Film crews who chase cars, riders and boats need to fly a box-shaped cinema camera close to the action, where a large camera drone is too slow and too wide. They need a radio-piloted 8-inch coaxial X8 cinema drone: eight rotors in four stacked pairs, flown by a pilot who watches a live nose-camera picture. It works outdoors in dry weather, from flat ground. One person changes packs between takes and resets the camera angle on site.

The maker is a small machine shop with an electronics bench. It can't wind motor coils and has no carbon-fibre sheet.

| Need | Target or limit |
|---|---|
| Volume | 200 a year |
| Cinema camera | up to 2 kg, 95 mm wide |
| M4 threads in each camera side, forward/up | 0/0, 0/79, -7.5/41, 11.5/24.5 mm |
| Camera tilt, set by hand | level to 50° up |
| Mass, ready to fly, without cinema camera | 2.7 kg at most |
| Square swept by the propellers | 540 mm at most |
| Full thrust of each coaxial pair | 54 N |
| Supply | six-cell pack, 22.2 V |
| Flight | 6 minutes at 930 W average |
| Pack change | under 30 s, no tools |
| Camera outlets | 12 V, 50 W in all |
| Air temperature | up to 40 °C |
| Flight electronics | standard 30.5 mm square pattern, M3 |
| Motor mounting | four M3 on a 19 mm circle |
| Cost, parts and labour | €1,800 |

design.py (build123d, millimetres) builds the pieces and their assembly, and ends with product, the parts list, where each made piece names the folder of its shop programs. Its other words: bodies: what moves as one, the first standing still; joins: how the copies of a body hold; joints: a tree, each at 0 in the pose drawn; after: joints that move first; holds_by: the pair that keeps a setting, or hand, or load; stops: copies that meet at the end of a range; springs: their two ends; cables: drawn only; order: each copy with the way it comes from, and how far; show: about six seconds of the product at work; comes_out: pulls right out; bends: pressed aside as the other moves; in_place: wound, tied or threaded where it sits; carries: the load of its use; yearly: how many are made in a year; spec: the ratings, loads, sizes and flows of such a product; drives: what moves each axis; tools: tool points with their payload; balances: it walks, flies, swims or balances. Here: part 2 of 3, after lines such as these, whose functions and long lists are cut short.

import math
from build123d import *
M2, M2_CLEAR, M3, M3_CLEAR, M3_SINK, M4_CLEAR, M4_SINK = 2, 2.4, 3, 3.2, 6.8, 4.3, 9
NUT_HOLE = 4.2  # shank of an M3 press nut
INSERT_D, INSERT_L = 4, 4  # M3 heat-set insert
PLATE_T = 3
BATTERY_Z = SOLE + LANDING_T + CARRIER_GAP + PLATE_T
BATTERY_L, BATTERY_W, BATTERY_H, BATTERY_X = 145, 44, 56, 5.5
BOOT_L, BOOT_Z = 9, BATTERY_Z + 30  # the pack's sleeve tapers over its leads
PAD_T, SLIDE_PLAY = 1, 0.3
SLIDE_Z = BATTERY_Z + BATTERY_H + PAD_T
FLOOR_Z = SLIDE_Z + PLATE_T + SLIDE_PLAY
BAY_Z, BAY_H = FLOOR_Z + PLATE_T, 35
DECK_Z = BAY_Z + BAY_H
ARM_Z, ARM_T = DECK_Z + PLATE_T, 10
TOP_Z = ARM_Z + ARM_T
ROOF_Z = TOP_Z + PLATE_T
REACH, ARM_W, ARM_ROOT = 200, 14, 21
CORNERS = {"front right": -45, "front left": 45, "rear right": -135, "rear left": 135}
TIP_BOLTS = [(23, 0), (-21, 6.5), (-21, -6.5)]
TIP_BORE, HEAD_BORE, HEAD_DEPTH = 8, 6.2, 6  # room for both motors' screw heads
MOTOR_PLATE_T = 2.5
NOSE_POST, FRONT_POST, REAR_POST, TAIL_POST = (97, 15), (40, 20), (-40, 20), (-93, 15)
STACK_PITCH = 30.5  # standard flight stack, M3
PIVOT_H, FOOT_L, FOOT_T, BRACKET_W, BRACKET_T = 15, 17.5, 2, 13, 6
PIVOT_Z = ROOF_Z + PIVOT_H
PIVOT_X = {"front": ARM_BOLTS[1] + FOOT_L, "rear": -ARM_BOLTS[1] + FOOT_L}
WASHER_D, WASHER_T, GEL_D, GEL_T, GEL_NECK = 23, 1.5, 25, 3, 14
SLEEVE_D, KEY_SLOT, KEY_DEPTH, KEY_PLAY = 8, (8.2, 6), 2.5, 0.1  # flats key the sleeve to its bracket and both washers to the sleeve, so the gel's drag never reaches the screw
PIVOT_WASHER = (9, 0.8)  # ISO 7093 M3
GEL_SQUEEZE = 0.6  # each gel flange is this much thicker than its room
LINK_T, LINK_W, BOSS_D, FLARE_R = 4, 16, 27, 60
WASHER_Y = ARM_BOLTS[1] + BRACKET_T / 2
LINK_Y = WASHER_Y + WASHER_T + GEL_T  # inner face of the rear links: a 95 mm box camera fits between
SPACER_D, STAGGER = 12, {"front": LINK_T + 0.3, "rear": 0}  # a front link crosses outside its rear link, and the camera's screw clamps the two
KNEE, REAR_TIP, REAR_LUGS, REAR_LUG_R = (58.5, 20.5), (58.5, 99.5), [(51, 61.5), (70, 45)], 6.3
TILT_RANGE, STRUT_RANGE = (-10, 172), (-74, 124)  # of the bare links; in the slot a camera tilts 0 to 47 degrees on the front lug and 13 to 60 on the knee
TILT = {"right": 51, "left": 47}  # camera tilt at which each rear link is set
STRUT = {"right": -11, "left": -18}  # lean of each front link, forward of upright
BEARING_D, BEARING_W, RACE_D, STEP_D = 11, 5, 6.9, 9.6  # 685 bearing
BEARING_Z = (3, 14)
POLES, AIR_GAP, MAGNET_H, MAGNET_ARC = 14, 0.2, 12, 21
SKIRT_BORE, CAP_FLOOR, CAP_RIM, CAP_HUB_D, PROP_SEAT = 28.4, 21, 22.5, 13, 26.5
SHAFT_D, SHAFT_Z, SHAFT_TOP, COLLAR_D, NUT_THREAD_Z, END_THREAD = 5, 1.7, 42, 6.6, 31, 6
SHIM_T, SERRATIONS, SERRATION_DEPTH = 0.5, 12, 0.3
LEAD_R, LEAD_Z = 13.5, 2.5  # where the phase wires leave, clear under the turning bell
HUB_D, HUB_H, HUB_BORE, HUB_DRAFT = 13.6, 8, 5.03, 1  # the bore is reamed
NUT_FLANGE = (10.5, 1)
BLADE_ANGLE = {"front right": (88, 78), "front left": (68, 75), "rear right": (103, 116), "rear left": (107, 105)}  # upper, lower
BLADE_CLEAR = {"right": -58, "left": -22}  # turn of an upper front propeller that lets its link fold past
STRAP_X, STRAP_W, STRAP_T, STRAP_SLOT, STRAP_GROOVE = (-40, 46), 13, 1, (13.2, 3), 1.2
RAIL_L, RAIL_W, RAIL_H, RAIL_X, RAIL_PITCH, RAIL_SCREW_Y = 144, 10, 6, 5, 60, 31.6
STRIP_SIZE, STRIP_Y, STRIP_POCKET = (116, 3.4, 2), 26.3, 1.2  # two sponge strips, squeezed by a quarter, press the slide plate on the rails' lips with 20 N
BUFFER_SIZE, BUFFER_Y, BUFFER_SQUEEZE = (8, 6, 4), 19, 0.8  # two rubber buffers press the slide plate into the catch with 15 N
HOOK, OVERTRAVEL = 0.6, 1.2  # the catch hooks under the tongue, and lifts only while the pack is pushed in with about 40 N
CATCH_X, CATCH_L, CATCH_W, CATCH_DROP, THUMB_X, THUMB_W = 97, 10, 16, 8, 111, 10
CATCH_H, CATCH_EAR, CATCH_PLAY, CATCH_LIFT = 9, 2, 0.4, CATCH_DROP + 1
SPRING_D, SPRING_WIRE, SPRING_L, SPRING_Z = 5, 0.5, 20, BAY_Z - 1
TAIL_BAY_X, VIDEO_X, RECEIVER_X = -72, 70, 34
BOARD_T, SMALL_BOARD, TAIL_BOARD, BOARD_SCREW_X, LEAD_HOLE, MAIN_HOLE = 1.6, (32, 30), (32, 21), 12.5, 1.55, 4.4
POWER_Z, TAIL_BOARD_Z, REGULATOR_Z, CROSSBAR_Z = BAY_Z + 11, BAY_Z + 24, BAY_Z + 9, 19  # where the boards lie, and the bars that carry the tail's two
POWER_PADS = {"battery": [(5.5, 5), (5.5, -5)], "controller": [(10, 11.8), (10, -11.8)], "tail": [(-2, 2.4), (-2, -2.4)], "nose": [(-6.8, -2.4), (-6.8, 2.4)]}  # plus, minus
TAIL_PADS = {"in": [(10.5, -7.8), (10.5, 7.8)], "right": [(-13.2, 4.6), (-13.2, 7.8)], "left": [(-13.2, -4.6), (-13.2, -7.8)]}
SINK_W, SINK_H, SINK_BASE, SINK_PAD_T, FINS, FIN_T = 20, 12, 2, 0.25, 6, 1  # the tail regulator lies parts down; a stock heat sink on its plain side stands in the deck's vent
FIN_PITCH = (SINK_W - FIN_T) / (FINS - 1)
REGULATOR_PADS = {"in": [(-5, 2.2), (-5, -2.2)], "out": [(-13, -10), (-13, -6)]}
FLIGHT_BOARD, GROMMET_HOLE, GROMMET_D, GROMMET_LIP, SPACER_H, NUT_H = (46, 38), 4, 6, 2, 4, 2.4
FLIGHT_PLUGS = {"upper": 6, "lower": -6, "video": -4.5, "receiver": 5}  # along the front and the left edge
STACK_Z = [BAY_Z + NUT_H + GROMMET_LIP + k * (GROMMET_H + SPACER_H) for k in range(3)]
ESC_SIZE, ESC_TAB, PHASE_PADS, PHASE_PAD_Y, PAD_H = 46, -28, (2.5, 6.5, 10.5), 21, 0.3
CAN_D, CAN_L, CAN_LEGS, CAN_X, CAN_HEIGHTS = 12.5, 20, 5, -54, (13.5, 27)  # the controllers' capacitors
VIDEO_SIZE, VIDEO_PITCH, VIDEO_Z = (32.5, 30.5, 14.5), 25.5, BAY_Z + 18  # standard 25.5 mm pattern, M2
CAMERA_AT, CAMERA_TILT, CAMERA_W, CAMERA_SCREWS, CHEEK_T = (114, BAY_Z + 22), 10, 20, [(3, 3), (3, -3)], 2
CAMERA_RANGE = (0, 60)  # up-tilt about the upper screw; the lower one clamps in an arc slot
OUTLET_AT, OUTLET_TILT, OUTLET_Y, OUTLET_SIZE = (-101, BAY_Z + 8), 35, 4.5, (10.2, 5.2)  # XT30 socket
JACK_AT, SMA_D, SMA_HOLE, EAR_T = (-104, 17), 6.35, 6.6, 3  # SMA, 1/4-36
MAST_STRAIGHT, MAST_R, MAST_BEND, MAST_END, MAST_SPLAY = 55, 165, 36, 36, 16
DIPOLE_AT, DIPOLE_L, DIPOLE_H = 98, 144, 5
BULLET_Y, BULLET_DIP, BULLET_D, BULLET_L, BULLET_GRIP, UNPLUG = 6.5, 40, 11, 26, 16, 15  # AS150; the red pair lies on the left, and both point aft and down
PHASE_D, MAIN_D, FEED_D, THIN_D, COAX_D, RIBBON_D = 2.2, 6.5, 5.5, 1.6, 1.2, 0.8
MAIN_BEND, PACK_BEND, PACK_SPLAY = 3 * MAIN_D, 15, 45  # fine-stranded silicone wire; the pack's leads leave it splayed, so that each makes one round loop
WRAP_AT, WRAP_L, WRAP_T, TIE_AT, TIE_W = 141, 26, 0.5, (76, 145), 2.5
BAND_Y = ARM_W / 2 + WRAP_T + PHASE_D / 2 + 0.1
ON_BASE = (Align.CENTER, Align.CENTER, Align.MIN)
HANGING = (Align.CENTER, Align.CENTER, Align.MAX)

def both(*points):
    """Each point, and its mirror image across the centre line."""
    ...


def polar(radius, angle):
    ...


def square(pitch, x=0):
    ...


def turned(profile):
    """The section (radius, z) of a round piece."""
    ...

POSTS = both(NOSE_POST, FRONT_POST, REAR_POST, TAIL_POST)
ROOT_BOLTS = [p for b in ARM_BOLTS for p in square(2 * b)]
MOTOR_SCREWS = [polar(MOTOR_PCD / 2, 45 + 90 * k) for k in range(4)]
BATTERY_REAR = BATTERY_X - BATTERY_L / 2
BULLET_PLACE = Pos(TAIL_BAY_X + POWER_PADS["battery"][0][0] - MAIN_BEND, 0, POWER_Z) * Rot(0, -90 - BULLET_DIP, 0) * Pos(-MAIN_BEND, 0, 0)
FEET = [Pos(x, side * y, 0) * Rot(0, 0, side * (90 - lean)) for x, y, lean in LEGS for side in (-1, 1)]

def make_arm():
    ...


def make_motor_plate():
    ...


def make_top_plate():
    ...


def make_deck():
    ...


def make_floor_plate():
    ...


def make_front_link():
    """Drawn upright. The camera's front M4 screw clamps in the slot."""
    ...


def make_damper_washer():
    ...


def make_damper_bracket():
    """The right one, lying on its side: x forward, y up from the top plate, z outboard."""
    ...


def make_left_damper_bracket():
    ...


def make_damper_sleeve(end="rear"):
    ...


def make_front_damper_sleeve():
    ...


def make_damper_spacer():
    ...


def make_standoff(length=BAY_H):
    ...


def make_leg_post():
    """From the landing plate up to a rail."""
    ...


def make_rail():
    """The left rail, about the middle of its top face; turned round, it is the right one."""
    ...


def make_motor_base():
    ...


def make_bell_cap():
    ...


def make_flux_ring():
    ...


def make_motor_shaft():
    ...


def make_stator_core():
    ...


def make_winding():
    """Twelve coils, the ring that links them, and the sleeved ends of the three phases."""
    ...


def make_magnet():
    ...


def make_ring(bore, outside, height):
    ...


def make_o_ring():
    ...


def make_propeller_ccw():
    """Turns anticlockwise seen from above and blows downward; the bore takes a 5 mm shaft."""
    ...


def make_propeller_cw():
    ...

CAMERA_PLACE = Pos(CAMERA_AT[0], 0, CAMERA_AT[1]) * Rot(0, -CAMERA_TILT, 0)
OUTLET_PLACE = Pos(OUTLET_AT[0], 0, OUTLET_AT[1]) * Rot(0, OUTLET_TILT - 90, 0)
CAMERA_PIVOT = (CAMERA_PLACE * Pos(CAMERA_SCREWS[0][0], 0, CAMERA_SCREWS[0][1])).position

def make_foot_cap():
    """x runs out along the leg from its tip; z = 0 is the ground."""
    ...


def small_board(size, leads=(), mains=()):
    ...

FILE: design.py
def make_regulator_12v():
    return small_board(TAIL_BOARD)


# ---------------------------------------------------------------- bought units
def make_speed_controller():
    with BuildPart() as esc:
        with BuildSketch():
            RectangleRounded(ESC_SIZE, ESC_SIZE, 3)
            with Locations((ESC_TAB + 4, 0)):
                RectangleRounded(8, 28, 1)
        extrude(amount=BOARD_T)
        with Locations(*square(STACK_PITCH)):
            Hole(GROMMET_HOLE / 2)
        with Locations((0, 0, BOARD_T)):
            with Locations(*both(*[(way * x, PHASE_PAD_Y) for x in PHASE_PADS for way in (-1, 1)])):
                Box(3, 3.6, PAD_H, align=ON_BASE)
            with Locations(*both((ESC_TAB + 3.5, 7.5))):
                Box(6, 12, PAD_H, align=ON_BASE)
            with GridLocations(8, 8, 3, 4):  # controllers and gate drivers
                Box(5, 5, 1, align=ON_BASE)
            with Locations((ESC_SIZE / 2 - 2.2, 0)):  # JST SH socket, 8 pins
                Box(4.4, 10, 3, align=ON_BASE)
        with GridLocations(5.8, 7, 4, 6):  # 24 power transistors
            Box(5, 6, 1, align=HANGING)
    return esc.part


def make_capacitor():
    """Stands on its vented end; its legs are cut short and sleeved onto two leads."""
    with BuildPart() as capacitor:
        Cylinder(CAN_D / 2, CAN_L, align=ON_BASE)
        fillet(capacitor.edges().filter_by(GeomType.CIRCLE), 0.8)
        with Locations((0, 0, CAN_L)), Locations(*both((0, CAN_LEGS / 2))):
            Cylinder(0.4, 1, align=ON_BASE)
    return capacitor.part


def make_heat_sink():
    """Its fins run fore and aft."""
    with BuildPart() as sink:
        Box(SINK_W, SINK_W, SINK_BASE, align=ON_BASE)
        with GridLocations(0, FIN_PITCH, 1, FINS):
            Box(SINK_W, FIN_T, SINK_H, align=ON_BASE)
    return sink.part


def make_thermal_pad():
    with BuildPart() as pad:
        Box(SINK_W, SINK_W, SINK_PAD_T, align=ON_BASE)
    return pad.part


def make_grommet():
    lip, waist, bore = GROMMET_D / 2, GROMMET_HOLE / 2, M3 / 2 + 0.05
    with BuildPart() as grommet:
        revolve(turned([(bore, -GROMMET_LIP), (lip, -GROMMET_LIP), (lip, 0), (waist, 0), (waist, BOARD_T), (lip, BOARD_T), (lip, BOARD_T + GROMMET_LIP), (bore, BOARD_T + GROMMET_LIP)]))
    return grommet.part


def make_video_unit():
    with BuildPart() as unit:
        with BuildSketch():
            RectangleRounded(*VIDEO_SIZE[:2], 2)
        extrude(amount=VIDEO_SIZE[2])
        with Locations((0, 0, VIDEO_SIZE[2])), GridLocations(0, 4, 1, 5):
            Box(22, 2, 1.5, align=HANGING, mode=Mode.SUBTRACT)
        with Locations(*square(VIDEO_PITCH)):
            Cylinder(1, 5, align=ON_BASE, mode=Mode.SUBTRACT)
    return unit.part


def make_pilot_camera():
    with BuildPart() as camera:
        with BuildSketch(Plane.YZ):
            RectangleRounded(CAMERA_W, CAMERA_W, 3)
        extrude(amount=6.5, both=True)
        with BuildSketch(Plane.YZ.offset(6.5)):
            RectangleRounded(CAMERA_W, CAMERA_W, 3)
        with BuildSketch(Plane.YZ.offset(13)):
            RectangleRounded(17, 17, 6)
        loft()
        with Locations(Plane.YZ.offset(13)):
            Hole(6.2, 1)
            with Locations((0, 0, -7)):
                Sphere(7.4, arc_size1=50, align=None, rotation=(0, 0, 0))
        for side in (-1, 1):
            with Locations(*[Pos(x, side * CAMERA_W / 2, z) * Rot(90, 0, 0) for x, z in CAMERA_SCREWS]):
                Hole(1, 4)
    return camera.part


def make_receiver():
    with BuildPart() as receiver:
        Box(4, 24, 11, align=ON_BASE)
        fillet(receiver.edges().filter_by(Axis.Z), 1)
    return receiver.part


def make_outlet():
    with BuildPart() as outlet:
        with BuildSketch(Plane.XY.offset(-3)):
            RectangleRounded(*OUTLET_SIZE, 1)
        extrude(amount=16)
        with Locations((0, 0, 13)), GridLocations(5, 0, 2, 1):
            Hole(1, 6)
    return outlet.part


def make_antenna_jack():
    """Right-angle SMA bulkhead jack: z = 0 is the face that bears under the holder, and its lead leaves toward -y."""
    with BuildPart() as jack:
        with BuildSketch():
            RegularPolygon(4, 6, major_radius=False, rotation=30)
        extrude(amount=-2)
        Cylinder(SMA_D / 2, 11, align=ON_BASE)
        with Locations((0, 0, -2)):
            Box(6, 6, 6, align=HANGING)
    return jack.part


def make_hexagon(flats, height, bore, depth=None):
    with BuildPart() as nut:
        with BuildSketch():
            RegularPolygon(flats / 2, 6, major_radius=False, rotation=30)
        extrude(amount=height)
        Cylinder(bore / 2, depth or height, align=ON_BASE, mode=Mode.SUBTRACT)
    return nut.part


def make_video_antenna():
    """Rises from its coupling nut and leans toward -x."""
    with BuildPart() as antenna:
        with BuildLine(Plane.XZ) as mast:
            rise = Line((0, 0), (0, MAST_STRAIGHT))
            bow = JernArc(rise @ 1, rise % 1, MAST_R, MAST_BEND)
            PolarLine(bow @ 1, MAST_END - 20, direction=bow % 1)
        with BuildSketch():
            Circle(2.3)
        sweep(path=mast.line)
        Cylinder(3.2, MAST_STRAIGHT - 2, align=ON_BASE)
        x, z = polar(MAST_R, MAST_BEND)
        with Locations(Pos(x - MAST_R, 0, z + MAST_STRAIGHT) * Rot(0, -MAST_BEND, 0)):
            with Locations((0, 0, MAST_END - 24)):
                Cone(2.6, 3.8, 7, align=ON_BASE)
            with Locations((0, 0, MAST_END - 17)):
                Cone(4.6, 5.6, 17, align=ON_BASE)
        fillet(antenna.edges().filter_by(GeomType.CIRCLE).sort_by(SortBy.RADIUS).filter_by(lambda e: 5.5 < e.radius < 5.7), 1.2)
    return antenna.part


def make_dipole():
    """T antenna; hangs under an arm that runs along x."""
    with BuildPart() as dipole:
        with Locations((-2.5, 0, 0)):
            Box(12, ARM_W, DIPOLE_H, align=HANGING)
        with Locations(Pos(0, 0, 1.3 - DIPOLE_H) * Rot(90, 0, 0)):
            Cylinder(0.9, DIPOLE_L)
            with Locations((0, 0, DIPOLE_L / 2 - 4), (0, 0, 4 - DIPOLE_L / 2)):
                Cylinder(1.4, 9)
    return dipole.part


def make_gel():
    """Half a gel bush: z = 0 is the link's face."""
    with BuildPart() as gel:
        with Locations((0, 0, -GEL_SQUEEZE)):
            Cylinder(GEL_D / 2, GEL_T + GEL_SQUEEZE, align=ON_BASE)
        fillet(gel.edges().filter_by(GeomType.CIRCLE), 1.4)
        Cylinder(GEL_NECK / 2, LINK_T / 2, align=HANGING)
        Hole(SLEEVE_D / 2)
    return gel.part


def make_battery():
    with BuildPart() as battery:
        Box(BATTERY_L, BATTERY_W, BATTERY_H, align=ON_BASE)
        fillet(battery.edges(), 2)
        with BuildSketch(Plane.YZ.offset(BATTERY_L / 2)):  # the open end of the shrink sleeve
            with Locations((0, BATTERY_H / 2)):
                RectangleRounded(32, 36, 9)
            with Locations((0, BATTERY_H / 2 - 5)):
                Rectangle(32, 4, mode=Mode.SUBTRACT)
        extrude(amount=-0.8, mode=Mode.SUBTRACT)
        for back, height in ((0, 34), (BOOT_L, 16)):
            with BuildSketch(Plane.YZ.offset(-BATTERY_L / 2 - back)):
                with Locations((0, BOOT_Z - BATTERY_Z)):
                    RectangleRounded(BATTERY_W - 6 - back / 3, height, 4)
        loft()
    return battery.part


def make_grip_pad():
    with BuildPart() as pad:
        with BuildSketch():
            RectangleRounded(BATTERY_L - 16, BATTERY_W - 4, 4)
        extrude(amount=PAD_T)
    return pad.part


def make_sponge_strip():
    with BuildPart() as strip:
        with BuildSketch():
            SlotOverall(*STRIP_SIZE[:2])
        extrude(amount=-STRIP_SIZE[2])
    return strip.part


def make_buffer():
    with BuildPart() as buffer:
        Box(*BUFFER_SIZE, align=HANGING)
    return buffer.part


def make_strap():
    low, high = BATTERY_Z - PLATE_T, SLIDE_Z + PLATE_T - STRAP_GROOVE
    with BuildPart() as strap:
        with BuildSketch(Plane.YZ):
            with Locations((0, (low + high) / 2)):
                RectangleRounded(BATTERY_W + 2 * STRAP_T, high - low + 2 * STRAP_T, STRAP_T)
                with Locations((BATTERY_W / 2 + STRAP_T, -2)):  # hook-and-loop lap
                    Rectangle(2 * STRAP_T, 34)
                Rectangle(BATTERY_W, high - low, mode=Mode.SUBTRACT)
        extrude(amount=STRAP_W / 2, both=True)
    return strap.part


def make_bullet(plug):
    """Half of a 7 mm anti-spark bullet connector; the halves meet at z = 0. The plug's sprung pin lies within its sleeve and the socket's contact within its nose, so no metal stands out."""
    r = BULLET_D / 2
    mouth = [(4.6, 0), (4.6, 14), (3.52, 14), (3.52, 2), (2.8, 1), (0, 1)] if plug else [(4.5, 0), (4.5, -13.5), (3.5, -13.5), (3.5, 0), (0, 0)]
    with BuildPart() as bullet:
        revolve(turned([(0, BULLET_L), (r - 1.5, BULLET_L), (r, BULLET_L - 8), (r, 0), *mouth]))
    return bullet.part


def make_balance_plug():
    with BuildPart() as plug:
        Box(7.5, 17.5, 4)
        with Locations((0, 0, 2)), GridLocations(0, 13, 1, 2):
            Box(7.5, 1, 1.6)
    return plug.part


def make_wire_wrap():
    """Heat-shrink sleeve that keeps six unbroken phase wires in a band and guards them from the cable tie; lies along x."""
    with BuildPart() as wrap:
        with BuildSketch(Plane.YZ):
            SlotOverall(6 * PHASE_D + 0.2 + 2 * WRAP_T, PHASE_D + 0.2 + 2 * WRAP_T, rotation=90)
            SlotOverall(6 * PHASE_D + 0.2, PHASE_D + 0.2, rotation=90, mode=Mode.SUBTRACT)
        extrude(amount=WRAP_L / 2, both=True)
    return wrap.part


def make_cable_tie(under=0):
    """Round an arm along x and the band of wires on its +y side; under: what else it holds beneath the arm."""
    side, band, high = ARM_W / 2, 2 * BAND_Y - ARM_W / 2, 3 * PHASE_D + WRAP_T + 0.1
    loop = [(-side, ARM_T / 2), (-side, -ARM_T / 2 - under), (side, -max(high, ARM_T / 2 + under)), (band, -high), (band, high), (side, high)]
    with BuildPart() as tie:
        with BuildSketch(Plane.YZ):
            inside = Polygon(*loop, align=None)
            offset(amount=1)
            with Locations((1 - side, -ARM_T / 2 - under - 2.5)):
                Rectangle(4, 4)
            add(inside, mode=Mode.SUBTRACT)
        extrude(amount=TIE_W / 2, both=True)
    return tie.part


# ---------------------------------------------------------------- screws and nuts
HEADS = {  # outline (radius, z) of the head, and the key
    "ISO4762 M3": ([(2.75, 0), (2.75, 2.7), (2.5, 3), (0, 3)], 2.5),
    "ISO4762 M2": ([(1.9, 0), (1.9, 1.8), (1.75, 2), (0, 2)], 1.5),
    "ISO7380 M3": ([(2.85, 0), (2.85, 0.25), (2.55, 0.7), (1.9, 1.25), (1.25, 1.65), (0, 1.65)], 2),
    "ISO10642 M3": ([(1.5, -1.86), (3.36, 0), (0, 0)], 2),
    "TAPPING 2.2": ([(2.1, 0), (2.1, 1), (1.4, 1.8), (0, 1.8)], 1.3),
    "WAFER M3": ([(3.75, 0), (3.75, 0.8), (3.4, 1.2), (0, 1.2)], 2),
}


def make_screw(size):
    kind, length = size.split("x")
    head, key = HEADS[kind]
    r, length = float(kind.split()[1].lstrip("M")) / 2, float(length)
    neck = [] if head[0][1] < 0 else [(r, 0)]
    with BuildPart() as screw:
        revolve(turned([(0, -length), (r - 0.3, -length), (r, 0.3 - length), *neck, *head]))
        with BuildSketch(Plane.XY.offset(head[-1][1])):
            RegularPolygon(key / 2, 6, major_radius=False)
        extrude(amount=-0.6 * key, mode=Mode.SUBTRACT)
    return screw.part


def make_lock_nut(d, flats, hexagon, height):
    with BuildPart() as nut:
        with BuildSketch():
            RegularPolygon(flats / 2, 6, major_radius=False)
        extrude(amount=hexagon)
        if height > hexagon:
            with Locations((0, 0, hexagon)):
                Cone(0.47 * flats, 0.4 * flats, height - hexagon, align=ON_BASE)
        Hole(d / 2)
    return nut.part


def make_propeller_nut():
    with BuildPart() as nut:
        Cylinder(NUT_FLANGE[0] / 2, NUT_FLANGE[1], align=ON_BASE)
        add(make_lock_nut(SHAFT_D, 8, 4.7, 6.2))
        Hole(SHAFT_D / 2)
    return nut.part


def make_insert():
    with BuildPart() as insert:
        Cylinder(INSERT_D / 2, INSERT_L, align=HANGING)
        Hole(M3 / 2)
    return insert.part


def make_press_nut():
    with BuildPart() as nut:
        Cylinder(3.15, 1.5, align=ON_BASE)
        Cylinder(NUT_HOLE / 2, 0.9, align=HANGING)
        Hole(M3 / 2)
    return nut.part


# ---------------------------------------------------------------- places
FLIP = Rot(180, 0, 0)
SIDES = {"right": -1, "left": 1}
ARMS = [Rot(0, 0, angle) for angle in CORNERS.values()]
BAND_SIDE = [1 if math.sin(math.radians(2 * angle)) > 0 else -1 for angle in CORNERS.values()]
TIPS = [arm * Pos(REACH, 0, ARM_Z) for arm in ARMS]
BANDS = [arm * Pos(0, 0, ARM_Z + ARM_T / 2) for arm in ARMS]
MOTORS = [tip * place for tip in TIPS for place in (Pos(0, 0, ARM_T), Pos(0, 0, -MOTOR_PLATE_T) * FLIP)]
ROTORS = [f"{corner} {level} rotor" for corner in CORNERS for level in ("upper", "lower")]
SPIN = [-side * level for side in BAND_SIDE for level in (1, -1)]  # 1: anticlockwise seen from above
PROPELLERS = [Pos((motor * Pos(0, 0, PROP_SEAT + HUB_H / 2)).position) * Rot(0, 0, angle) for motor, angle in zip(MOTORS, sum(BLADE_ANGLE.values(), ()))]
DAMPERS = [Pos(x, side * (WASHER_Y + STAGGER[end]), PIVOT_Z) * Rot(-90 * side, 0, 0) for end, x in PIVOT_X.items() for side in SIDES.values()]  # z points outboard
BULLET_PLACES = [BULLET_PLACE * Pos(0, y, BULLET_L) for y in (BULLET_Y, -BULLET_Y)]  # where the red and the black halves meet
BALANCE_AT = (BATTERY_REAR - BOOT_L - 8, 0, BOOT_Z - 11)


def at(points, z, turn=Location()):
    return [Pos(x, y, z) * turn for x, y in points]


def link_place(end, side, lean):
    return Pos(PIVOT_X[end], SIDES[side] * (LINK_Y + STAGGER[end] + LINK_T / 2) + LINK_T / 2, PIVOT_Z) * Rot(0, lean, 0) * Rot(90, 0, 0)


def tie_place(arm, along):
    return BANDS[arm] * Pos(along, 0, 0) * Rot(0, 0, 90 - 90 * BAND_SIDE[arm])


BOARD_PLACES = [Pos(VIDEO_X, 0, REGULATOR_Z) * FLIP, Pos(TAIL_BAY_X, 0, POWER_Z + BOARD_T) * FLIP, Pos(TAIL_BAY_X, 0, TAIL_BOARD_Z)]  # z points away from the bosses
# Screws that go into metal are set with medium threadlocker
SCREWS = {"Floor screw": "ISO10642 M3x10", "Deck screw": "ISO4762 M3x10", "Root bolt": "ISO4762 M3x18", "Arm bolt": "ISO4762 M3x20", "Tip bolt": "ISO4762 M3x16", "Upper motor screw": "ISO4762 M3x8",
          "Lower motor screw": "ISO7380 M3x6", "Bracket screw": "ISO7380 M3x8", "Front pivot screw": "ISO7380 M3x30", "Rear pivot screw": "ISO7380 M3x25", "Rail screw": "ISO7380 M3x16", "Landing screw": "ISO10642 M3x10", "Stop screw": "ISO7380 M3x8",
          "Camera screw": "ISO4762 M2x5", "Video screw": "ISO4762 M2x10", "Board screw": "TAPPING 2.2x6.5", "Housing screw": "ISO4762 M3x12", "Stack screw": "ISO10642 M3x35"}


# ---------------------------------------------------------------- wiring
# Rails
#   22.2 V  6S pack, 42 A mean: 8 AWG leads and two anti-spark bullets to the power board, then a 10 AWG pair to each speed controller (4 x 60 A, 1000 uF)
#           and a 20 AWG pair to each regulator, behind a fuse of its own (5 A tail, 2 A nose) that breaks 1500 A
#           Each controller limits a motor to 60 A. From their current signals the flight controller scales the throttle so that the sum stays
#           under 150 A, the bullets' steady rating, but for 320 A over three seconds or 480 A over one; these warm leads and bullets by 22 K at most
#   12 V    tail regulator, 5 A: two XT30 outlets for the cinema camera (37 W) and a lens motor
#   9 V     nose regulator, 2 A: video unit, which feeds the pilot camera by its coaxial lead
#   5 V, 3.3 V  on the flight controller, from the lower speed controller's ribbon or from USB, each through a diode: receiver, processor and inertial sensor
# Drives: the upper controller runs the four upper motors and the lower one the four lower motors, by each motor's own three 18 AWG wires (40 A), unspliced;
#   they brake electrically and sense position from back-EMF, and each takes four throttle signals by an 8-way ribbon
# Stop: the radio's arming switch, or loss of link, stops all eight through the receiver's serial lead; the bullets isolate the pack
# The motors' supply has no fuse and the pack no cut-off, since either would drop the aircraft; the flight controller measures volts and amps and warns the pilot
# The pack has a red socket and a black plug, and the aircraft their mates, so the poles can't be crossed
BLACK, RED, WHITE, POLE_NAMES = "black rubber", "#c0281e plastic", "#d8d8d8 plastic", ("red", "black")
FORWARD, AFT, LEFT, RIGHT, UP, DOWN = (1, 0, 0), (-1, 0, 0), (0, 1, 0), (0, -1, 0), (0, 0, 1), (0, 0, -1)
PACK_HALVES, FIXED_HALVES = ("Red socket-1", "Black plug-1"), ("Red plug-1", "Black socket-1")


def cable(d, finish, *way):
    """way: (point, direction), on the frame unless a body is named third."""
    return {"d": d, "finish": finish, "through": [[step[2] if len(step) > 2 else "frame", [round(v, 2) for v in step[0]], [round(v, 3) for v in Vector(step[1]).normalized()]] for step in way]}


def ribbon(colours, across, *way):
    """Cores side by side at the 1 mm pitch of their plug, with None for an empty pin; across: the way that the row lies at each point."""
    return [cable(RIBBON_D, colour, *[(Vector(point) + Vector(row) * (k - (len(colours) - 1) / 2), heading) for (point, heading), row in zip(way, across)]) for k, colour in enumerate(colours) if colour]


def phase_wire(arm, level, k):
    """Wire k from the upper (1) or lower (-1) motor: over the arm's edge into the band, along the arm, and down to its pad."""
    side, middle = BAND_SIDE[arm], ARM_T / 2
    turn = lambda u, v, w: tuple((ARMS[arm] * Pos(u, side * v, w)).position)
    step = lambda u, v, w, way: (turn(u, v, ARM_Z + middle + w), turn(*way))
    face = middle + LEAD_Z + MOTOR_PLATE_T * (level < 0)
    across, height = (1 - k) * PHASE_D, level * (k + 0.5) * PHASE_D
    place = 2.5 - height / PHASE_D  # 0 at the top of the band
    ahead, aside = (math.copysign(1, v) for v in turn(1, 0, 0)[:2])
    pad = (ahead * PHASE_PADS[k if level > 0 else 2 - k], aside * PHASE_PAD_Y, STACK_Z[2 if level > 0 else 1] + BOARD_T + PAD_H + PHASE_D / 2)
    return cable(PHASE_D, BLACK,
                 step(REACH - LEAD_R, across, level * face, AFT),
                 step(REACH - 23, across, level * (face + 0.6), AFT),
                 step(REACH - 34, BAND_Y + 0.8 - 1.9 * k, level * (middle + 1.6 + 1.1 * k), (-1, 0.55, -0.45 * level)),
                 step(WRAP_AT + WRAP_L / 2, BAND_Y, height, AFT),
                 step(WRAP_AT - WRAP_L / 2, BAND_Y, height, AFT),
                 step(TIE_AT[0] - 2, BAND_Y, height, AFT),
                 step(54, BAND_Y + 2.4 - 0.4 * place, height - 7 - 0.8 * place, (-1, 0.1, -0.6)),
                 ((pad[0] + ahead * 2, aside * (PHASE_PAD_Y + 8), pad[2] + 0.8), (-0.45 * ahead, -aside, -0.2)),
                 (pad, (0, -aside, 0)))


def power_pad(name, pole, lift):
    """A point lift above the power board's top, or below its underside."""
    x, y = POWER_PADS[name][pole]
    return TAIL_BAY_X + x, y, POWER_Z + lift + BOARD_T * (lift > 0)


def regulator_pad(name, pole):
    x, y = REGULATOR_PADS[name][pole]
    return VIDEO_X + x, -y, REGULATOR_Z - BOARD_T


def tail_pad(name, pole):
    x, y = TAIL_PADS[name][pole]
    return TAIL_BAY_X + x, -y, TAIL_BOARD_Z - THIN_D / 2


def direction(place, way=UP):
    return [round(v, 4) for v in (place * Pos(way)).position - place.position]


def main_cables(pole):
    """The pack's lead is 98 mm long, and would need 111 to reach a propeller; the aircraft's rises through the end stop into the power board."""
    colour, side, half = (RED, BLACK)[pole], 1 - 2 * pole, POLE_NAMES[pole] + " half"
    along, inward, stiff = lambda z, y=0: (BULLET_PLACES[pole] * Pos(0, side * y, z)).position, direction(BULLET_PLACE, DOWN), BULLET_L + 2
    return [cable(MAIN_D, colour, ((BATTERY_REAR - BOOT_L, 12 * side, BOOT_Z), (*polar(1, side * (180 - PACK_SPLAY)), 0), "carrier"), (along(stiff, 2 * PACK_BEND), direction(BULLET_PLACE), half),
                  (along(stiff + PACK_BEND, PACK_BEND), (0, -side, 0), half), (along(stiff), inward, half), (along(BULLET_L - 8), inward, half)),
            cable(MAIN_D, colour, (along(8 - BULLET_L), inward), (along(-BULLET_L), inward), (power_pad("battery", pole, 0), UP))]


def supply_cables(pole):
    colour, side, pad_z = (RED, BLACK)[pole], 1 - 2 * pole, [z + BOARD_T + PAD_H for z in STACK_Z[1:]]
    feed = [power_pad("controller", pole, way * FEED_D / 2) for way in (-1, 1)]
    tail, nose, (x, y, z) = power_pad("tail", pole, 0), power_pad("nose", pole, 0), tail_pad("in", pole)
    return [
        *[cable(FEED_D, colour, (start, FORWARD), ((start[0] + 6, *start[1:]), FORWARD), *[((ESC_TAB + on, 10.5 * side, top + FEED_D / 2), FORWARD) for on in (0, 5)]) for start, top in zip(feed, pad_z)],
        *[cable(THIN_D, colour, ((CAN_X + CAN_L, CAN_LEGS / 2 * side, BAY_Z + height), FORWARD), *[((ESC_TAB + on, 3 * side, top + THIN_D / 2), FORWARD) for on in (1.5, 4)]) for height, top in zip(CAN_HEIGHTS, pad_z)],
        cable(THIN_D, colour, ((*tail[:2], POWER_Z + BOARD_T), UP), ((tail[0] + 1.5, 8 * side, POWER_Z + 6.7), (0, side, 0.1)), ((tail[0], 14.5 * side, POWER_Z + 11), (0, 0.4 * side, 1)),  # slack to lift the regulator like a lid
              ((tail[0] + 6, 16 * side, POWER_Z + 15.5), (1, 0, -0.1)), ((x, y + 1.5 * side, z), (0, -side, 0)), ((x, y, z), (0, -side, 0))),
        cable(THIN_D, colour, (nose, DOWN), ((nose[0] + 3, -8.5 * side, BAY_Z + 3), (0.6, -side, -0.3)), ((TAIL_BAY_X + 6, -12.5 * side, BAY_Z + 1.6), FORWARD),
              ((-28, -4 * side, BAY_Z + 1.6), FORWARD), ((48, -4 * side, BAY_Z + 1.6), FORWARD), ((VIDEO_X - 12, -4.5 * side, BAY_Z + 1.6), FORWARD), (regulator_pad("in", pole), UP)),
    ]


def outlet_cable(side, pole):
    pin, pad = (OUTLET_PLACE * Pos(2.5 - 5 * pole, SIDES[side] * OUTLET_Y, -3)).position, tail_pad(side, pole)
    return cable(THIN_D, (RED, BLACK)[pole], (pin, direction(OUTLET_PLACE, DOWN)), ((pin.X + 7.3 + 1.2 * pole, (pin.Y + pad[1]) / 2, pin.Z + 4), UP), ((pad[0] - 6, pad[1], pad[2] - 4.5), UP),
                 ((pad[0] - 1.5, *pad[1:]), FORWARD), (pad, FORWARD))


def signal_cables():
    front, edge, z = FLIGHT_BOARD[0] / 2, FLIGHT_BOARD[1] / 2, STACK_Z[0] + BOARD_T + 1.5
    upper, lower = (STACK_Z[k] + BOARD_T + 1.5 for k in (2, 1))
    rear, top, esc_cores = VIDEO_X - VIDEO_SIZE[0] / 2, BAY_Z + 16, [BLACK, RED, *[WHITE] * 6]
    fin_gap = (FINS / 2 - 1) * FIN_PITCH  # the antennas' FEP leads lie in the heat sink's outer channels
    return [
        *ribbon(esc_cores, [LEFT] * 3, ((front, FLIGHT_PLUGS["lower"], z), FORWARD), ((front + 3.8, -3, (z + lower) / 2), (0, 0.5, 1)), ((ESC_SIZE / 2, 0, lower), AFT)),
        *ribbon(esc_cores, [LEFT] * 4, ((front, FLIGHT_PLUGS["upper"], z), FORWARD), ((front + 5.5, 5.5, z + 5), UP), ((front + 5.5, 1.5, upper - 5), (0, -0.3, 1)), ((ESC_SIZE / 2, 0, upper), AFT)),
        *ribbon([WHITE, WHITE, RED, BLACK], [FORWARD, RIGHT, (-0.7, -0.7, 0), (-0.7, -0.7, 0), RIGHT],
                ((FLIGHT_PLUGS["receiver"], edge, z), LEFT), ((12, edge + 6, z), FORWARD), ((25.5, 16, z + 7), (0.3, -0.8, 1)), ((30, 8, top + 5), (0.7, -0.7, 0)), ((RECEIVER_X, 4, top), DOWN)),
        *ribbon([WHITE, WHITE, None, BLACK], [FORWARD, RIGHT, (-0.7, -0.7, 0), RIGHT, RIGHT],
                ((FLIGHT_PLUGS["video"], edge, z), LEFT), ((8, edge + 10, z), FORWARD), ((27, 22, z + 11), (0.3, -0.7, 1)), ((38, 8, top + 10), (1, -0.3, 0)), ((rear, 8, top + 8), FORWARD)),
        *[cable(1.2, colour, ((x, y, low), DOWN), ((x - 4.5, y, REGULATOR_Z - 6), AFT), ((x - 9, y, low), UP), ((x - 9, y / 2, VIDEO_Z - 1), UP), ((rear, y / 2, VIDEO_Z + 4), FORWARD))
          for (x, y, low), colour in ((regulator_pad("out", 0), RED), (regulator_pad("out", 1), BLACK))],
        cable(COAX_D, BLACK, ((VIDEO_X + VIDEO_SIZE[0] / 2, -9, VIDEO_Z + 6), FORWARD), ((CATCH_X - 5.5, -1, VIDEO_Z + 9), LEFT), ((CATCH_X - 1.5, 8, VIDEO_Z + 10), FORWARD),  # slack for the camera's tilt
              ((CATCH_X + 3, 4, VIDEO_Z + 7.5), (0.3, -1, -0.5)), ((CAMERA_PLACE * Pos(-6.5, 0, 3)).position, direction(CAMERA_PLACE, FORWARD), "pilot camera")),
        *[cable(COAX_D, BLACK, ((rear, 7 * side, DECK_Z - 5), AFT), ((30, 7 * side, DECK_Z - 2), AFT), ((-58, fin_gap * side, DECK_Z - 2), AFT), ((TAIL_POST[0] - 3, fin_gap * side, DECK_Z - 5.5), AFT),
                ((JACK_AT[0], (JACK_AT[1] - 3) * side, DECK_Z - EAR_T - 5), (0, side, 0))) for side in SIDES.values()],
        *[cable(COAX_D, BLACK, ((RECEIVER_X, 10 * side, top), UP), ((32.5, 20 * side, top + 10), (0, side, 0.3)), ((44, 38 * side, DECK_Z - 4.5), (1, 0.9 * side, 0.1)),
                ((*polar(DIPOLE_AT - 8.5, 45 * side), ARM_Z - 3), (1, side, 0.1))) for side in SIDES.values()],
        cable(1, BLACK, ((BATTERY_REAR - BOOT_L, BALANCE_AT[1], BOOT_Z - 3), AFT, "carrier"), (BALANCE_AT, (-0.5, 0, -0.87), "carrier")),
    ]


CABLES = [*[phase_wire(arm, level, k) for arm in range(4) for level in (1, -1) for k in range(3)], *[lead for pole in (0, 1) for lead in main_cables(pole) + supply_cables(pole)],
          *[outlet_cable(side, pole) for side in SIDES for pole in (0, 1)], *signal_cables()]


# ---------------------------------------------------------------- product
def copies(piece, each, group=0):
    """The names of a piece's copies in one group of that many."""
    return [f"{piece}-{group * each + n + 1}" for n in range(each)]


def put(names, way=UP, travel=30, **more):
    return {"put": [names] if isinstance(names, str) else names, "from": list(way), "travel": travel, **more}


def first(*names):
    return {"put": list(names)}

def built(name, steps, way=UP, travel=30, **more):
    """A group that is built aside, and then put in as one."""
    return [{"group": name, "steps": steps}, put("@" + name, way, travel, **more)]


def made(folder, material, finish, **more):
    return {"folder": folder, "material": material, "finish": finish, **more}


def unit(name, material, finish, grams, **more):
    return {"bought": name, "material": material, "finish": finish, "grams": grams, **more}


def thread(male, d, pitch, start, end):
    return {"male": male, "d": d, "pitch": pitch, "from": list(start), "to": list(end)}


PROPELLER_NAMES = [f"Propeller {'CCW' if spin > 0 else 'CW'}-{SPIN[:k + 1].count(spin)}" for k, spin in enumerate(SPIN)]
LINKS = {"front right link": "Front link-1", "front left link": "Front link-2", "rear right link": "Rear link-1", "rear left link": "Left rear link-1"}


def rotor_body(k):
    single = [f"{piece}-{k + 1}" for piece in ("Motor shaft", "Bell cap", "Flux ring", "Shaft shim", "Preload ring", "Shaft screw", "Propeller nut")]
    return [*single, PROPELLER_NAMES[k], *copies("Bearing inner ring", 2, k), *copies("Magnet", POLES, k)]


def motor_joins(k):
    n = k + 1
    return [[f"Stator core-{n}", f"Motor base-{n}", "glue"], [f"Motor shaft-{n}", f"Bell cap-{n}", "press"], [f"Bell cap-{n}", f"Flux ring-{n}", "press"],
            *[[race, f"Motor base-{n}", "press"] for race in copies("Bearing outer ring", 2, k)],  # with retaining compound
            *[[race, f"Motor shaft-{n}", "press"] for race in copies("Bearing inner ring", 2, k)],  # a close sliding fit, held by the balls against the collar and the O-ring's preload
            *[[magnet, f"Flux ring-{n}", "glue"] for magnet in copies("Magnet", POLES, k)]]


def motor_steps(k):
    n, out, back = k + 1, direction(MOTORS[k]), direction(MOTORS[k], DOWN)
    lower, upper = zip(copies("Bearing outer ring", 2, k), copies("Bearing inner ring", 2, k))
    bell = [first(f"Bell cap-{n}"), put(f"Motor shaft-{n}", back), put(f"Flux ring-{n}", back), put(copies("Magnet", POLES, k), back)]  # once the glue is hard, the bell is balanced with epoxy putty in its skirt
    return [first(f"Motor base-{n}"), put(list(lower), back, 15), put(list(upper), out, 15), put([f"Stator core-{n}", f"Stator winding-{n}"], out), *built(f"bell {n}", bell, out),
            put(f"Shaft shim-{n}", back, 10), put(f"Preload ring-{n}", back, 10), put(f"Shaft screw-{n}", back, 10)]


def arm_steps(k):
    lower = [first(f"Motor plate-{k + 1}"), put(copies("Press nut", 20)[8 + 3 * k:11 + 3 * k], DOWN, 10), *built(f"motor {2 * k + 2}", motor_steps(2 * k + 1), DOWN), put(copies("Lower motor screw", 4, k))]
    return [first(f"Arm-{k + 1}"), *built(f"motor {2 * k + 1}", motor_steps(2 * k)), put(copies("Upper motor screw", 4, k), DOWN), *built(f"lower drive {k + 1}", lower, DOWN), put(copies("Tip bolt", 3, k))]


def arm_bolts(k):
    return put([f"Root bolt-{k + 1}", f"Arm bolt-{k + 1}"])


def damper_steps(k):
    """Everything is threaded on the sleeve, which then goes into its bracket."""
    out, inboard = direction(DAMPERS[k]), direction(DAMPERS[k], DOWN)
    (inner_gel, outer_gel), (inner_washer, outer_washer) = copies("Gel bush", 2, k), copies("Damper washer", 2, k)
    link = [first((copies("Front damper sleeve", 2) + copies("Damper sleeve", 2))[k]), put(inner_gel, inboard), put(list(LINKS.values())[k], out), put(outer_gel, out), put(inner_washer, inboard), put(outer_washer, out)]
    link += [put(f"Damper spacer-{k + 1}", inboard)] if k < 2 else []
    return [*built(f"damped link {k + 1}", link, out), put((copies("Front pivot screw", 2) + copies("Rear pivot screw", 2))[k], inboard, 35), put(f"Pivot washer-{k + 1}", out, 10), put(f"Pivot nut-{k + 1}", out, 10)]


def camera_tilt(tilt):
    """The joint values at which each front link's slot lies over its rear link's front lug, and the pilot camera looks the same way."""
    lug = Vector(REAR_LUGS[1]).rotate(Axis.Z, tilt)
    lean = math.degrees(math.atan2(lug.X + PIVOT_X["rear"] - PIVOT_X["front"], lug.Y))
    return {"pilot tilt": tilt - CAMERA_TILT, **{f"{side} {joint}": round(value - drawn[side], 1) for side in SIDES for joint, value, drawn in (("tilt", tilt, TILT), ("strut", lean, STRUT))}}


def board_steps(k):
    """Layer k of the stack: the board with its grommets, then what holds it down."""
    board = [first(("Flight controller-1", "Speed controller-1", "Speed controller-2")[k]), put(copies("Grommet", 4, k), UP, 10)]
    return [*built(f"stack board {k + 1}", board, UP, 45), put(copies("Stack spacer", 4, k) if k < 2 else copies("Stack lock nut", 4))]


CARBON, PRINTED, BLUE, ANODISED = ("phenolic laminate", "#1f2022 plastic"), ("PA12", "#19191a plastic"), "#2fa6cc anodised aluminium", "#17181a anodised aluminium"
CAMERA_SIDES = [(side * CAMERA_W / 2, side * (CAMERA_W / 2 - 4)) for side in SIDES.values()]
UNPLUGGED = {f"unplug {pole}": UNPLUG for pole in POLE_NAMES}
CARRIER = ["Slide plate-1", "Grip pad-1", "Battery-1", "Pack plate-1", *copies("Strap", 2), "Balance plug-1"]  # a second slide plate, grip pad, pack plate and pair of straps, not drawn, go with each aircraft
STATOR, BULLET, VIDEO_ANTENNA = "wound stator 2810, 12 slots, 1250 rpm/V, 22.2 V 40 A", "AS150 shrouded anti-spark bullet connector 7 mm, 150 A", "5.8 GHz antenna, 190 mm, SMA"

product = {
    "name": "8-inch X8 cinelifter FPV drone",
    "yearly": 200,
    "pieces": {
        **{name: made(name.lower().replace(" ", "_"), *CARBON) for name in ("Arm", "Motor plate", "Top plate", "Deck", "Floor plate", "Slide plate", "Landing plate", "Pack plate", "Rear link", "Left rear link", "Front link", "Damper washer")},
        **{name: made(name.lower().replace(" ", "_"), *PRINTED) for name in ("Camera cradle", "Video housing", "Receiver housing", "Tail housing", "Antenna holder", "Vent grille", "Catch", "End stop")},
        **{name: made(name.lower().replace(" ", "_"), "aluminium 6061-T6", ANODISED) for name in ("Damper bracket", "Left damper bracket", "Damper spacer", "Standoff", "Leg post", "Rail")},
        **{name: made(name.lower().replace(" ", "_"), "brass C360", "brass") for name in ("Damper sleeve", "Front damper sleeve")},
        "Catch spring": made("catch_spring", "stainless steel 304", "stainless steel"),
        "Foot cap": made("foot_cap", "TPU", "#19191a plastic"),
        "Motor base": made("motor_base", "aluminium 7075-T6", BLUE),
        "Bell cap": made("bell_cap", "aluminium 7075-T6", BLUE),
        "Flux ring": made("flux_ring", "free-cutting steel 11SMnPb30", "#1b1b1d paint"),
        "Motor shaft": made("motor_shaft", "stainless steel 303", "stainless steel"),
        "Propeller CCW": made("propeller_ccw", "PA6-GF30", "#2b2b2d plastic"),
        "Propeller CW": made("propeller_cw", "PA6-GF30", "#2b2b2d plastic"),
        **{name: made(name.lower().replace(" v", "v").replace(" ", "_"), "FR4", "#15171a plastic") for name in ("Flight controller", "Power board", "Regulator 12 V", "Regulator 9 V")},
        **{name: {"bought": size, "finish": "blackened steel"} for name, size in SCREWS.items()},
        "Press nut": {"bought": "CLINCH M3"},
        "Insert": {"bought": "INSERT M3x4"},
        "Stack nut": {"bought": "ISO4032 M3"},
        "Stack lock nut": {"bought": "ISO10511 M3"},
        "Pivot nut": {"bought": "ISO10511 M3", "finish": "blackened steel"},
        "Pivot washer": unit("washer ISO 7093, 3.2 x 9 x 0.8", "steel", "blackened steel", 0.35),
        "Propeller nut": unit("flanged nylon-insert lock nut M5", "aluminium 7075-T6", BLUE, 0.7, threads=[thread(False, SHAFT_D, 0.8, (0, 0, 0), (0, 0, 4.7))]),
        "Bearing outer ring": {"bought": "BEARING 685"},
        "Bearing inner ring": {"bought": "BEARING 685"},
        "Preload ring": {"bought": "ORING 5x1"},
        "Shaft shim": unit("shim washer 5 x 7 x 0.5", "brass", "brass", 0.07),
        "Shaft screw": unit("wafer-head socket screw M3 x 5 with locking patch", "steel", "blackened steel", 0.6, threads=[thread(True, M3, 0.5, (0, 0, 0), (0, 0, -5))]),
        "Stator core": unit(STATOR, "steel", "#2f5a46 paint", 19),
        "Stator winding": unit(STATOR, "copper", "copper", 12),
        "Magnet": unit("arc magnet N52H, 12 x 5.4 x 1.1", "neodymium", "nickel", 0.55),
        "Gel bush": unit("silicone gel bush, 25 mm", "silicone", "#3a3835 plastic", 2),
        "Grommet": unit("M3 soft-mount grommet", "silicone", "#3a3a3c plastic", 0.1),
        "Stack spacer": unit("nylon spacer 3.2 x 6 x 4", "PA6", "black plastic", 0.1),
        "Speed controller": unit("4-in-1 brushless speed controller, 22.2 V 4 x 60 A", "FR4", "#1d2024 plastic", 22),
        "Capacitor": unit("low-ESR capacitor 1000 uF 35 V", "aluminium", "#20242c plastic", 5),
        "Heat sink": unit("extruded heat sink 20 x 20 x 12, 20 K/W", "aluminium 6063-T6", ANODISED, 5.4),
        "Thermal pad": unit("insulating thermal pad 20 x 20 x 0.25, adhesive on both sides, 0.8 W/mK", "acrylic", WHITE, 0.2),
        "Video unit": unit("digital video transmitter 9 V 12 W", "aluminium", "#3c3e42 paint", 28, threads=[thread(False, 2, 0.4, (x, y, 0), (x, y, 5)) for x, y in square(VIDEO_PITCH)]),
        "Pilot camera": unit("FPV camera 20 mm, 1080p", "aluminium", "#222326 paint", 8, threads=[thread(False, 2, 0.4, (x, a, z), (x, b, z)) for a, b in CAMERA_SIDES for x, z in CAMERA_SCREWS]),
        "Receiver": unit("900 MHz diversity receiver 5 V 0.5 W", "FR4", "#25282c plastic", 2),
        "Receiver antenna": unit("900 MHz T antenna", "PVC", "black plastic", 3.5),
        "Antenna jack": unit("SMA bulkhead jack, right angle", "brass", "brass", 4, threads=[thread(True, SMA_D, 0.706, (0, 0, 0), (0, 0, 11))]),
        "Jack nut": unit("SMA panel nut 1/4-36", "brass", "brass", 0.4, threads=[thread(False, SMA_D, 0.706, (0, 0, 0), (0, 0, 2))]),
        "Antenna coupling": unit(VIDEO_ANTENNA, "brass", "brass", 2, threads=[thread(False, SMA_D, 0.706, (0, 0, 0), (0, 0, 5.5))]),
        "Video antenna": unit(VIDEO_ANTENNA, "PVC", "#1a1a1b plastic", 12),
        "Outlet": unit("XT30 socket 12 V 15 A", "PA6", "#e8b418 plastic", 1.2),
        "Battery": unit("lithium polymer battery 6S 22.2 V 5250 mAh 120C, with balance lead", "lithium polymer", "#38393c plastic", 775),
        "Balance plug": unit("JST XH plug, 7 pins", "PA6", WHITE, 0.6),
        "Red plug": unit(BULLET + ", red", "PA6", RED, 8),
        "Red socket": unit(BULLET + ", red socket", "PA6", RED, 8),
        "Black plug": unit(BULLET + ", black", "PA6", "black plastic", 8),
        "Black socket": unit(BULLET + ", black socket", "PA6", "black plastic", 8),
        "Grip pad": unit("self-adhesive battery grip pad", "silicone", "black rubber", 6),
        "Sponge strip": unit("self-adhesive soft silicone sponge strip 2 mm, faced with PTFE film", "foam", "black rubber", 0.3),
        "Buffer": unit("rubber pad 8 x 6 x 4, NBR 60 Shore A", "rubber NBR", "black rubber", 0.2),
        "Strap": unit("hook-and-loop battery strap 13 mm, aramid webbing", "fabric", "#ececec plastic", 4.4, flexible=True),
        "Wire wrap": unit("heat-shrink sleeve 10 mm", "PVC", "#2a2a2c plastic", 0.5, flexible=True),
        "Cable tie": unit("cable tie 2.5 x 100", "PA6", "black plastic", 0.2, flexible=True),
        "Antenna tie": unit("cable tie 2.5 x 120", "PA6", "black plastic", 0.2, flexible=True),
    },
    "bodies": {"frame": ["Floor plate-1"], **{name: rotor_body(k) for k, name in enumerate(ROTORS)}, **{name: [link] for name, link in LINKS.items()},
               "pilot camera": ["Pilot camera-1", *copies("Camera screw", 4)], "catch": ["Catch-1"], "carrier": CARRIER, **{f"{pole} half": [half] for pole, half in zip(POLE_NAMES, PACK_HALVES)}},
    "joins": [
        *[join for k in range(8) for join in motor_joins(k)],
        *[[nut, "Deck-1" if n < 8 else f"Motor plate-{(n - 5) // 3}", "press"] for n, nut in enumerate(copies("Press nut", 20))],  # the knurled shank bites into the plate
        *[[insert, host, "press"] for k, host in enumerate(("Tail housing-1", "End stop-1")) for insert in copies("Insert", 2, k)],  # knurled and melted in
        *[[held, "Tail housing-1", "glue"] for held in copies("Outlet", 2) + copies("Capacitor", 2)],
        *[[held, "End stop-1", "glue"] for held in (*FIXED_HALVES, *copies("Buffer", 2))],
        *[[strip, "Floor plate-1", "glue"] for strip in copies("Sponge strip", 2)],
        ["Receiver-1", "Receiver housing-1", "glue"],  # foam tape
        *[["Thermal pad-1", held, "glue"] for held in ("Regulator 12 V-1", "Heat sink-1")],
        ["Grip pad-1", "Slide plate-1", "glue"],
        *[[cap, "Landing plate-1", "snap"] for cap in copies("Foot cap", 4)],  # stretched on until the barbs drop into their notches
        *[[strap, held, "tie"] for strap in copies("Strap", 2) for held in ("Battery-1", "Pack plate-1")],  # drawn tight and closed by hook and loop
        *[[tie, f"Arm-{k + 1}", "tie"] for k in range(4) for tie in copies("Cable tie", 2, k)],
        *[[f"Cable tie-{2 * n}", f"Wire wrap-{n}", "tie"] for n in range(1, 5)],
        *[[f"Antenna tie-{n}", f"{held}-{n}", "tie"] for n in (1, 2) for held in ("Arm", "Receiver antenna")],
    ],
    "joints": [
        *[{"name": name, "type": "hinge", "on": "frame", "moves": name, "at": tuple(motor.position), "axis": (0, 0, spin)} for name, motor, spin in zip(ROTORS, MOTORS, SPIN)],
        *[{"name": f"{side} strut", "type": "hinge", "on": "frame", "moves": f"front {side} link", "at": (PIVOT_X["front"], SIDES[side] * (LINK_Y + STAGGER["front"]), PIVOT_Z), "axis": LEFT,
           "range": [end - STRUT[side] for end in STRUT_RANGE], "after": {f"front {side} upper rotor": BLADE_CLEAR[side]}, "holds_by": [f"Gel bush-{2 * k + 2}", f"Front link-{k + 1}"]} for k, side in enumerate(SIDES)],
        *[{"name": f"{side} tilt", "type": "hinge", "on": "frame", "moves": f"rear {side} link", "at": (PIVOT_X["rear"], SIDES[side] * LINK_Y, PIVOT_Z), "axis": RIGHT,
           "range": [end - TILT[side] for end in TILT_RANGE], "holds_by": [f"Gel bush-{2 * k + 6}", LINKS[f"rear {side} link"]]} for k, side in enumerate(SIDES)],
        # The pilot camera's screws are slackened to set it on the ground, and then clamp it between the cheeks
        {"name": "pilot tilt", "type": "hinge", "on": "frame", "moves": "pilot camera", "at": tuple(CAMERA_PIVOT), "axis": RIGHT, "range": [end - CAMERA_TILT for end in CAMERA_RANGE], "holds_by": ["Camera screw-2", "Camera cradle-1"]},
        {"name": "catch", "type": "slide", "on": "frame", "moves": "catch", "at": (CATCH_X, 0, BAY_Z), "axis": UP, "range": [0, CATCH_LIFT], "after": {"battery slide": -OVERTRAVEL}},
        *[{"name": f"unplug {pole}", "type": "slide", "on": "frame", "moves": f"{pole} half", "at": tuple(place.position), "axis": direction(place), "range": [0, UNPLUG], "comes_out": True, "holds_by": halves}
          for pole, place, *halves in zip(POLE_NAMES, BULLET_PLACES, PACK_HALVES, FIXED_HALVES)],
        {"name": "battery slide", "type": "slide", "on": "frame", "moves": "carrier", "at": (0, 0, SLIDE_Z), "axis": FORWARD, "range": [-OVERTRAVEL, RAIL_L + 1], "comes_out": True, "after": {"catch": CATCH_LIFT, **UNPLUGGED}},
    ],
    "stops": [{"joint": "catch", "at": 0, "between": ["Catch-1", "Floor plate-1"]}, {"joint": "catch", "at": CATCH_LIFT, "between": ["Catch-1", "Camera cradle-1"]},
              {"joint": "battery slide", "at": -OVERTRAVEL, "between": ["Slide plate-1", "End stop-1"]},
              *[{"joint": "pilot tilt", "at": end - CAMERA_TILT, "between": ["Camera screw-2", "Camera cradle-1"]} for end in CAMERA_RANGE],
              *[{"joint": f"unplug {pole}", "at": 0, "between": halves} for pole, *halves in zip(POLE_NAMES, PACK_HALVES, FIXED_HALVES)]],
    "bends": [[buffer, "Slide plate-1"] for buffer in copies("Buffer", 2)],
    "springs": [{"copy": "Catch spring-1", "from": ["catch", (CATCH_X, 0, SPRING_Z)], "to": ["frame", (CATCH_X, 0, SPRING_Z + SPRING_L)]}],
    # Direct drive: rated at 40 A and limited to 60 A. The speed is the unloaded one; with its propeller a motor gives 21 N at 14,500 rpm on 40 A, and 31 N at 17,800 rpm on 60 A
    "drives": [{"joint": name, "by": [f"Stator winding-{k + 1}", f"Flux ring-{k + 1}"], "rated": 0.3, "peak": 0.45, "speed": 27750 * 6} for k, name in enumerate(ROTORS)],
    "tools": [{"on": "Rear link-1", "at": (10, 0, PIVOT_Z + 75), "payload_kg": 2}],  # all four links share the camera
    "balances": True,
    "cables": CABLES,
    "order": [  # the bay's leads are soldered before the deck closes it, and the motors' through its open sides once the arms are on
        first("Floor plate-1"), put(copies("Sponge strip", 2), DOWN),
        put(copies("Rail", 2), DOWN), put(copies("Leg post", 6), DOWN), put(copies("Rail screw", 6)),
        put(copies("Stack screw", 4), DOWN, 45), put(copies("Stack nut", 4), UP, 40), put(copies("Standoff", 8)), put(copies("Floor screw", 8), DOWN),
        *built("stop", [first("End stop-1"), put(copies("Insert", 2, 1)), put(copies("Buffer", 2))], DOWN), put(copies("Stop screw", 2)),
        *built("landing gear", [first("Landing plate-1"), *[put(f"Foot cap-{k + 1}", direction(foot, FORWARD)) for k, foot in enumerate(FEET)]], DOWN), put(copies("Landing screw", 6), DOWN),
        put("Catch-1"), put("Catch spring-1"),
        *built("nose", [first("Camera cradle-1"), put("Pilot camera-1", FORWARD), put(copies("Camera screw", 2), RIGHT), put(copies("Camera screw", 2, 1), LEFT)], UP, 45),
        *built("radio", [first("Receiver housing-1"), put("Receiver-1")], UP, 45),
        *built("video", [first("Video housing-1"), put("Video unit-1"), put(copies("Video screw", 4), DOWN), put("Regulator 9 V-1", DOWN), put(copies("Board screw", 2), DOWN)], UP, 45),
        # The connector halves come with their leads on. The power board goes down over these and they are soldered from above; the regulator is then wired, and laid on its bosses
        put(list(FIXED_HALVES), direction(BULLET_PLACE)),
        *built("tail", [first("Tail housing-1"), put(copies("Insert", 2)), put(copies("Capacitor", 2), FORWARD), put(copies("Outlet", 2), direction(OUTLET_PLACE)),
                        put("Power board-1", DOWN), put(copies("Board screw", 2, 1), DOWN)], UP, 45),
        put("Regulator 12 V-1"), put(copies("Board screw", 2, 2)), put("Thermal pad-1"), put("Heat sink-1"),
        *built("jacks", [first("Antenna holder-1"), put(copies("Antenna jack", 2), DOWN), put(copies("Jack nut", 2))]),
        *[step for k in range(3) for step in board_steps(k)],
        *built("deck", [first("Deck-1"), put(copies("Press nut", 8), DOWN, 10)]), put(copies("Deck screw", 8)), put("Vent grille-1"), put(copies("Housing screw", 2)),
        # One hand holds the first arm until the top plate and its bolts are on; the others slide in between the plates. A gauge on the motor shafts squares each before its bolts are tightened
        *built("arm 1", arm_steps(0)),
        *built("roof", [first("Top plate-1"), put(copies("Damper bracket", 2) + copies("Left damper bracket", 2)), put(copies("Bracket screw", 4), DOWN)]), arm_bolts(0),
        *[step for k in (3, 1, 2) for step in (*built(f"arm {k + 1}", arm_steps(k), direction(ARMS[k], FORWARD), 60), arm_bolts(k))],
        {"put": copies("Wire wrap", 4), "in_place": "threaded"}, put(copies("Receiver antenna", 2), DOWN, 15), {"put": copies("Cable tie", 8) + copies("Antenna tie", 2), "in_place": "tied"},
        *[step for k in range(4) for step in damper_steps(k)],
        put(["Antenna coupling-1", "Video antenna-1"]), put(["Antenna coupling-2", "Video antenna-2"]),
        *built("carrier", [first("Pack plate-1"), put("Battery-1"), put("Balance plug-1", AFT),  # it comes on the pack's lead
                           *built("slide", [first("Slide plate-1"), put("Grip pad-1", DOWN)]), {"put": copies("Strap", 2), "in_place": "wound"}], FORWARD, 220, aside={"Catch-1": [0, 0, CATCH_LIFT]}),
        put(list(PACK_HALVES), direction(BULLET_PLACE), UNPLUG),
        *[put(name, direction(motor), 20) for k, motor in enumerate(MOTORS) for name in (PROPELLER_NAMES[k], f"Propeller nut-{k + 1}")],  # each propeller is first balanced on a mandrel
    ],
    "show": [
        {"move": {**UNPLUGGED, "battery slide": -OVERTRAVEL}, "seconds": 0.3},
        {"move": {"catch": CATCH_LIFT}, "seconds": 0.2},
        {"move": {"battery slide": 20}, "seconds": 0.4},
        {"move": {"battery slide": -OVERTRAVEL}, "seconds": 0.4},
        {"move": {"catch": 0}, "seconds": 0.2},
        {"move": dict.fromkeys([*UNPLUGGED, "battery slide"], 0), "seconds": 0.3},
        {"move": camera_tilt(45), "seconds": 0.5},
        {"move": camera_tilt(10), "seconds": 0.7},
        {"move": dict.fromkeys(ROTORS, 360), "seconds": 1.2, "steady": True},
        {"move": dict.fromkeys(ROTORS, 2160), "seconds": 1.8, "steady": True},
        {"move": {**{f"{side} {joint}": 0 for side in SIDES for joint in ("tilt", "strut")}, **dict.fromkeys(ROTORS, 2520)}, "seconds": 1},
    ],
    "carries": [{"on": list(LINKS.values()), "newtons": 20}],
    "spec": {"grams": 2645, "volts": 22.2, "watts": 930, "run_hours": 0.1, "mates": [["Floor plate-1", "holes 30.5"], ["Motor base-1", "PCD 19"]],
             "loads": [{"on": "Motor base-1", "newtons": 54, "way": UP}]},  # full thrust of one coaxial pair
}

if __name__ == "__main__":
    screw = {name: make_screw(size) for name, size in {**SCREWS, "Shaft screw": "WAFER M3x5"}.items()}
    arm, motor_plate, washer, bracket, sleeve, gel = make_arm(), make_motor_plate(), make_damper_washer(), make_damper_bracket(), make_damper_sleeve(), make_gel()
    base, core, winding, cap, ring, shaft, magnet = make_motor_base(), make_stator_core(), make_winding(), make_bell_cap(), make_flux_ring(), make_motor_shaft(), make_magnet()
    outer_race, inner_race, shim, o_ring = make_ring(RACE_D + 0.1, BEARING_D, BEARING_W), make_ring(SHAFT_D, RACE_D, BEARING_W), make_ring(SHAFT_D + 0.1, RACE_D, SHIM_T), make_o_ring()
    ccw, cw, prop_nut, press_nut = make_propeller_ccw(), make_propeller_cw(), make_propeller_nut(), make_press_nut()
    front_link, post, leg_post, rail, foot, strap = make_front_link(), make_standoff(), make_leg_post(), make_rail(), make_foot_cap(), make_strap()
    esc, capacitor, grommet, spacer, insert = make_speed_controller(), make_capacitor(), make_grommet(), make_ring(M3_CLEAR, GROMMET_D, SPACER_H), make_insert()
    stack_nut, lock_nut, outlet, dipole = make_lock_nut(M3, 5.5, NUT_H, NUT_H), make_lock_nut(M3, 5.5, NUT_H, 4), make_outlet(), make_dipole()
    jack, jack_nut, coupling, antenna = make_antenna_jack(), make_hexagon(8, 2, SMA_D), make_hexagon(8, 8, SMA_D, 5.5), make_video_antenna()
    wrap, tie, dipole_tie = make_wire_wrap(), make_cable_tie(), make_cable_tie(DIPOLE_H)
    left_bracket, front_sleeve, damper_spacer, pivot_washer = make_left_damper_bracket(), make_front_damper_sleeve(), make_damper_spacer(), make_ring(M3_CLEAR, *PIVOT_WASHER)
    strip, buffer, plug, socket, posts = make_sponge_strip(), make_buffer(), make_bullet(True), make_bullet(False), square(STACK_PITCH)
    assembly = Compound(children=[
        Pos(0, 0, FLOOR_Z) * make_floor_plate(),  # Floor plate-1
        Pos(0, 0, DECK_Z) * make_deck(),  # Deck-1
        Pos(0, 0, TOP_Z) * make_top_plate(),  # Top plate-1
        *[p * post for p in at(POSTS, BAY_Z)],  # Standoff
        *[p * screw["Floor screw"] for p in at(POSTS, FLOOR_Z, FLIP)],  # Floor screw
        *[p * screw["Deck screw"] for p in at(POSTS, ARM_Z)],  # Deck screw
        *[p * arm for p in TIPS],  # Arm
        *[p * screw["Root bolt"] for p in at(ROOT_BOLTS[:4], ROOF_Z)],  # Root bolt
        *[p * screw["Arm bolt"] for p in at(ROOT_BOLTS[4:], ROOF_Z + FOOT_T)],  # Arm bolt
        *[p * press_nut for p in at(ROOT_BOLTS, DECK_Z, FLIP) + [t * p for t in TIPS for p in at(TIP_BOLTS, -MOTOR_PLATE_T, FLIP)]],  # Press nut
        *[t * Pos(0, 0, -MOTOR_PLATE_T) * motor_plate for t in TIPS],  # Motor plate
        *[t * p * screw["Tip bolt"] for t in TIPS for p in at(TIP_BOLTS, ARM_T)],  # Tip bolt
        *[t * p * screw["Upper motor screw"] for t in TIPS for p in at(MOTOR_SCREWS, HEAD_DEPTH, FLIP)],  # Upper motor screw
        *[t * p * screw["Lower motor screw"] for t in TIPS for p in at(MOTOR_SCREWS, 0)],  # Lower motor screw
        *[m * base for m in MOTORS],  # Motor base
        *[m * core for m in MOTORS],  # Stator core
        *[m * winding for m in MOTORS],  # Stator winding
        *[m * Pos(0, 0, z) * outer_race for m in MOTORS for z in BEARING_Z],  # Bearing outer ring
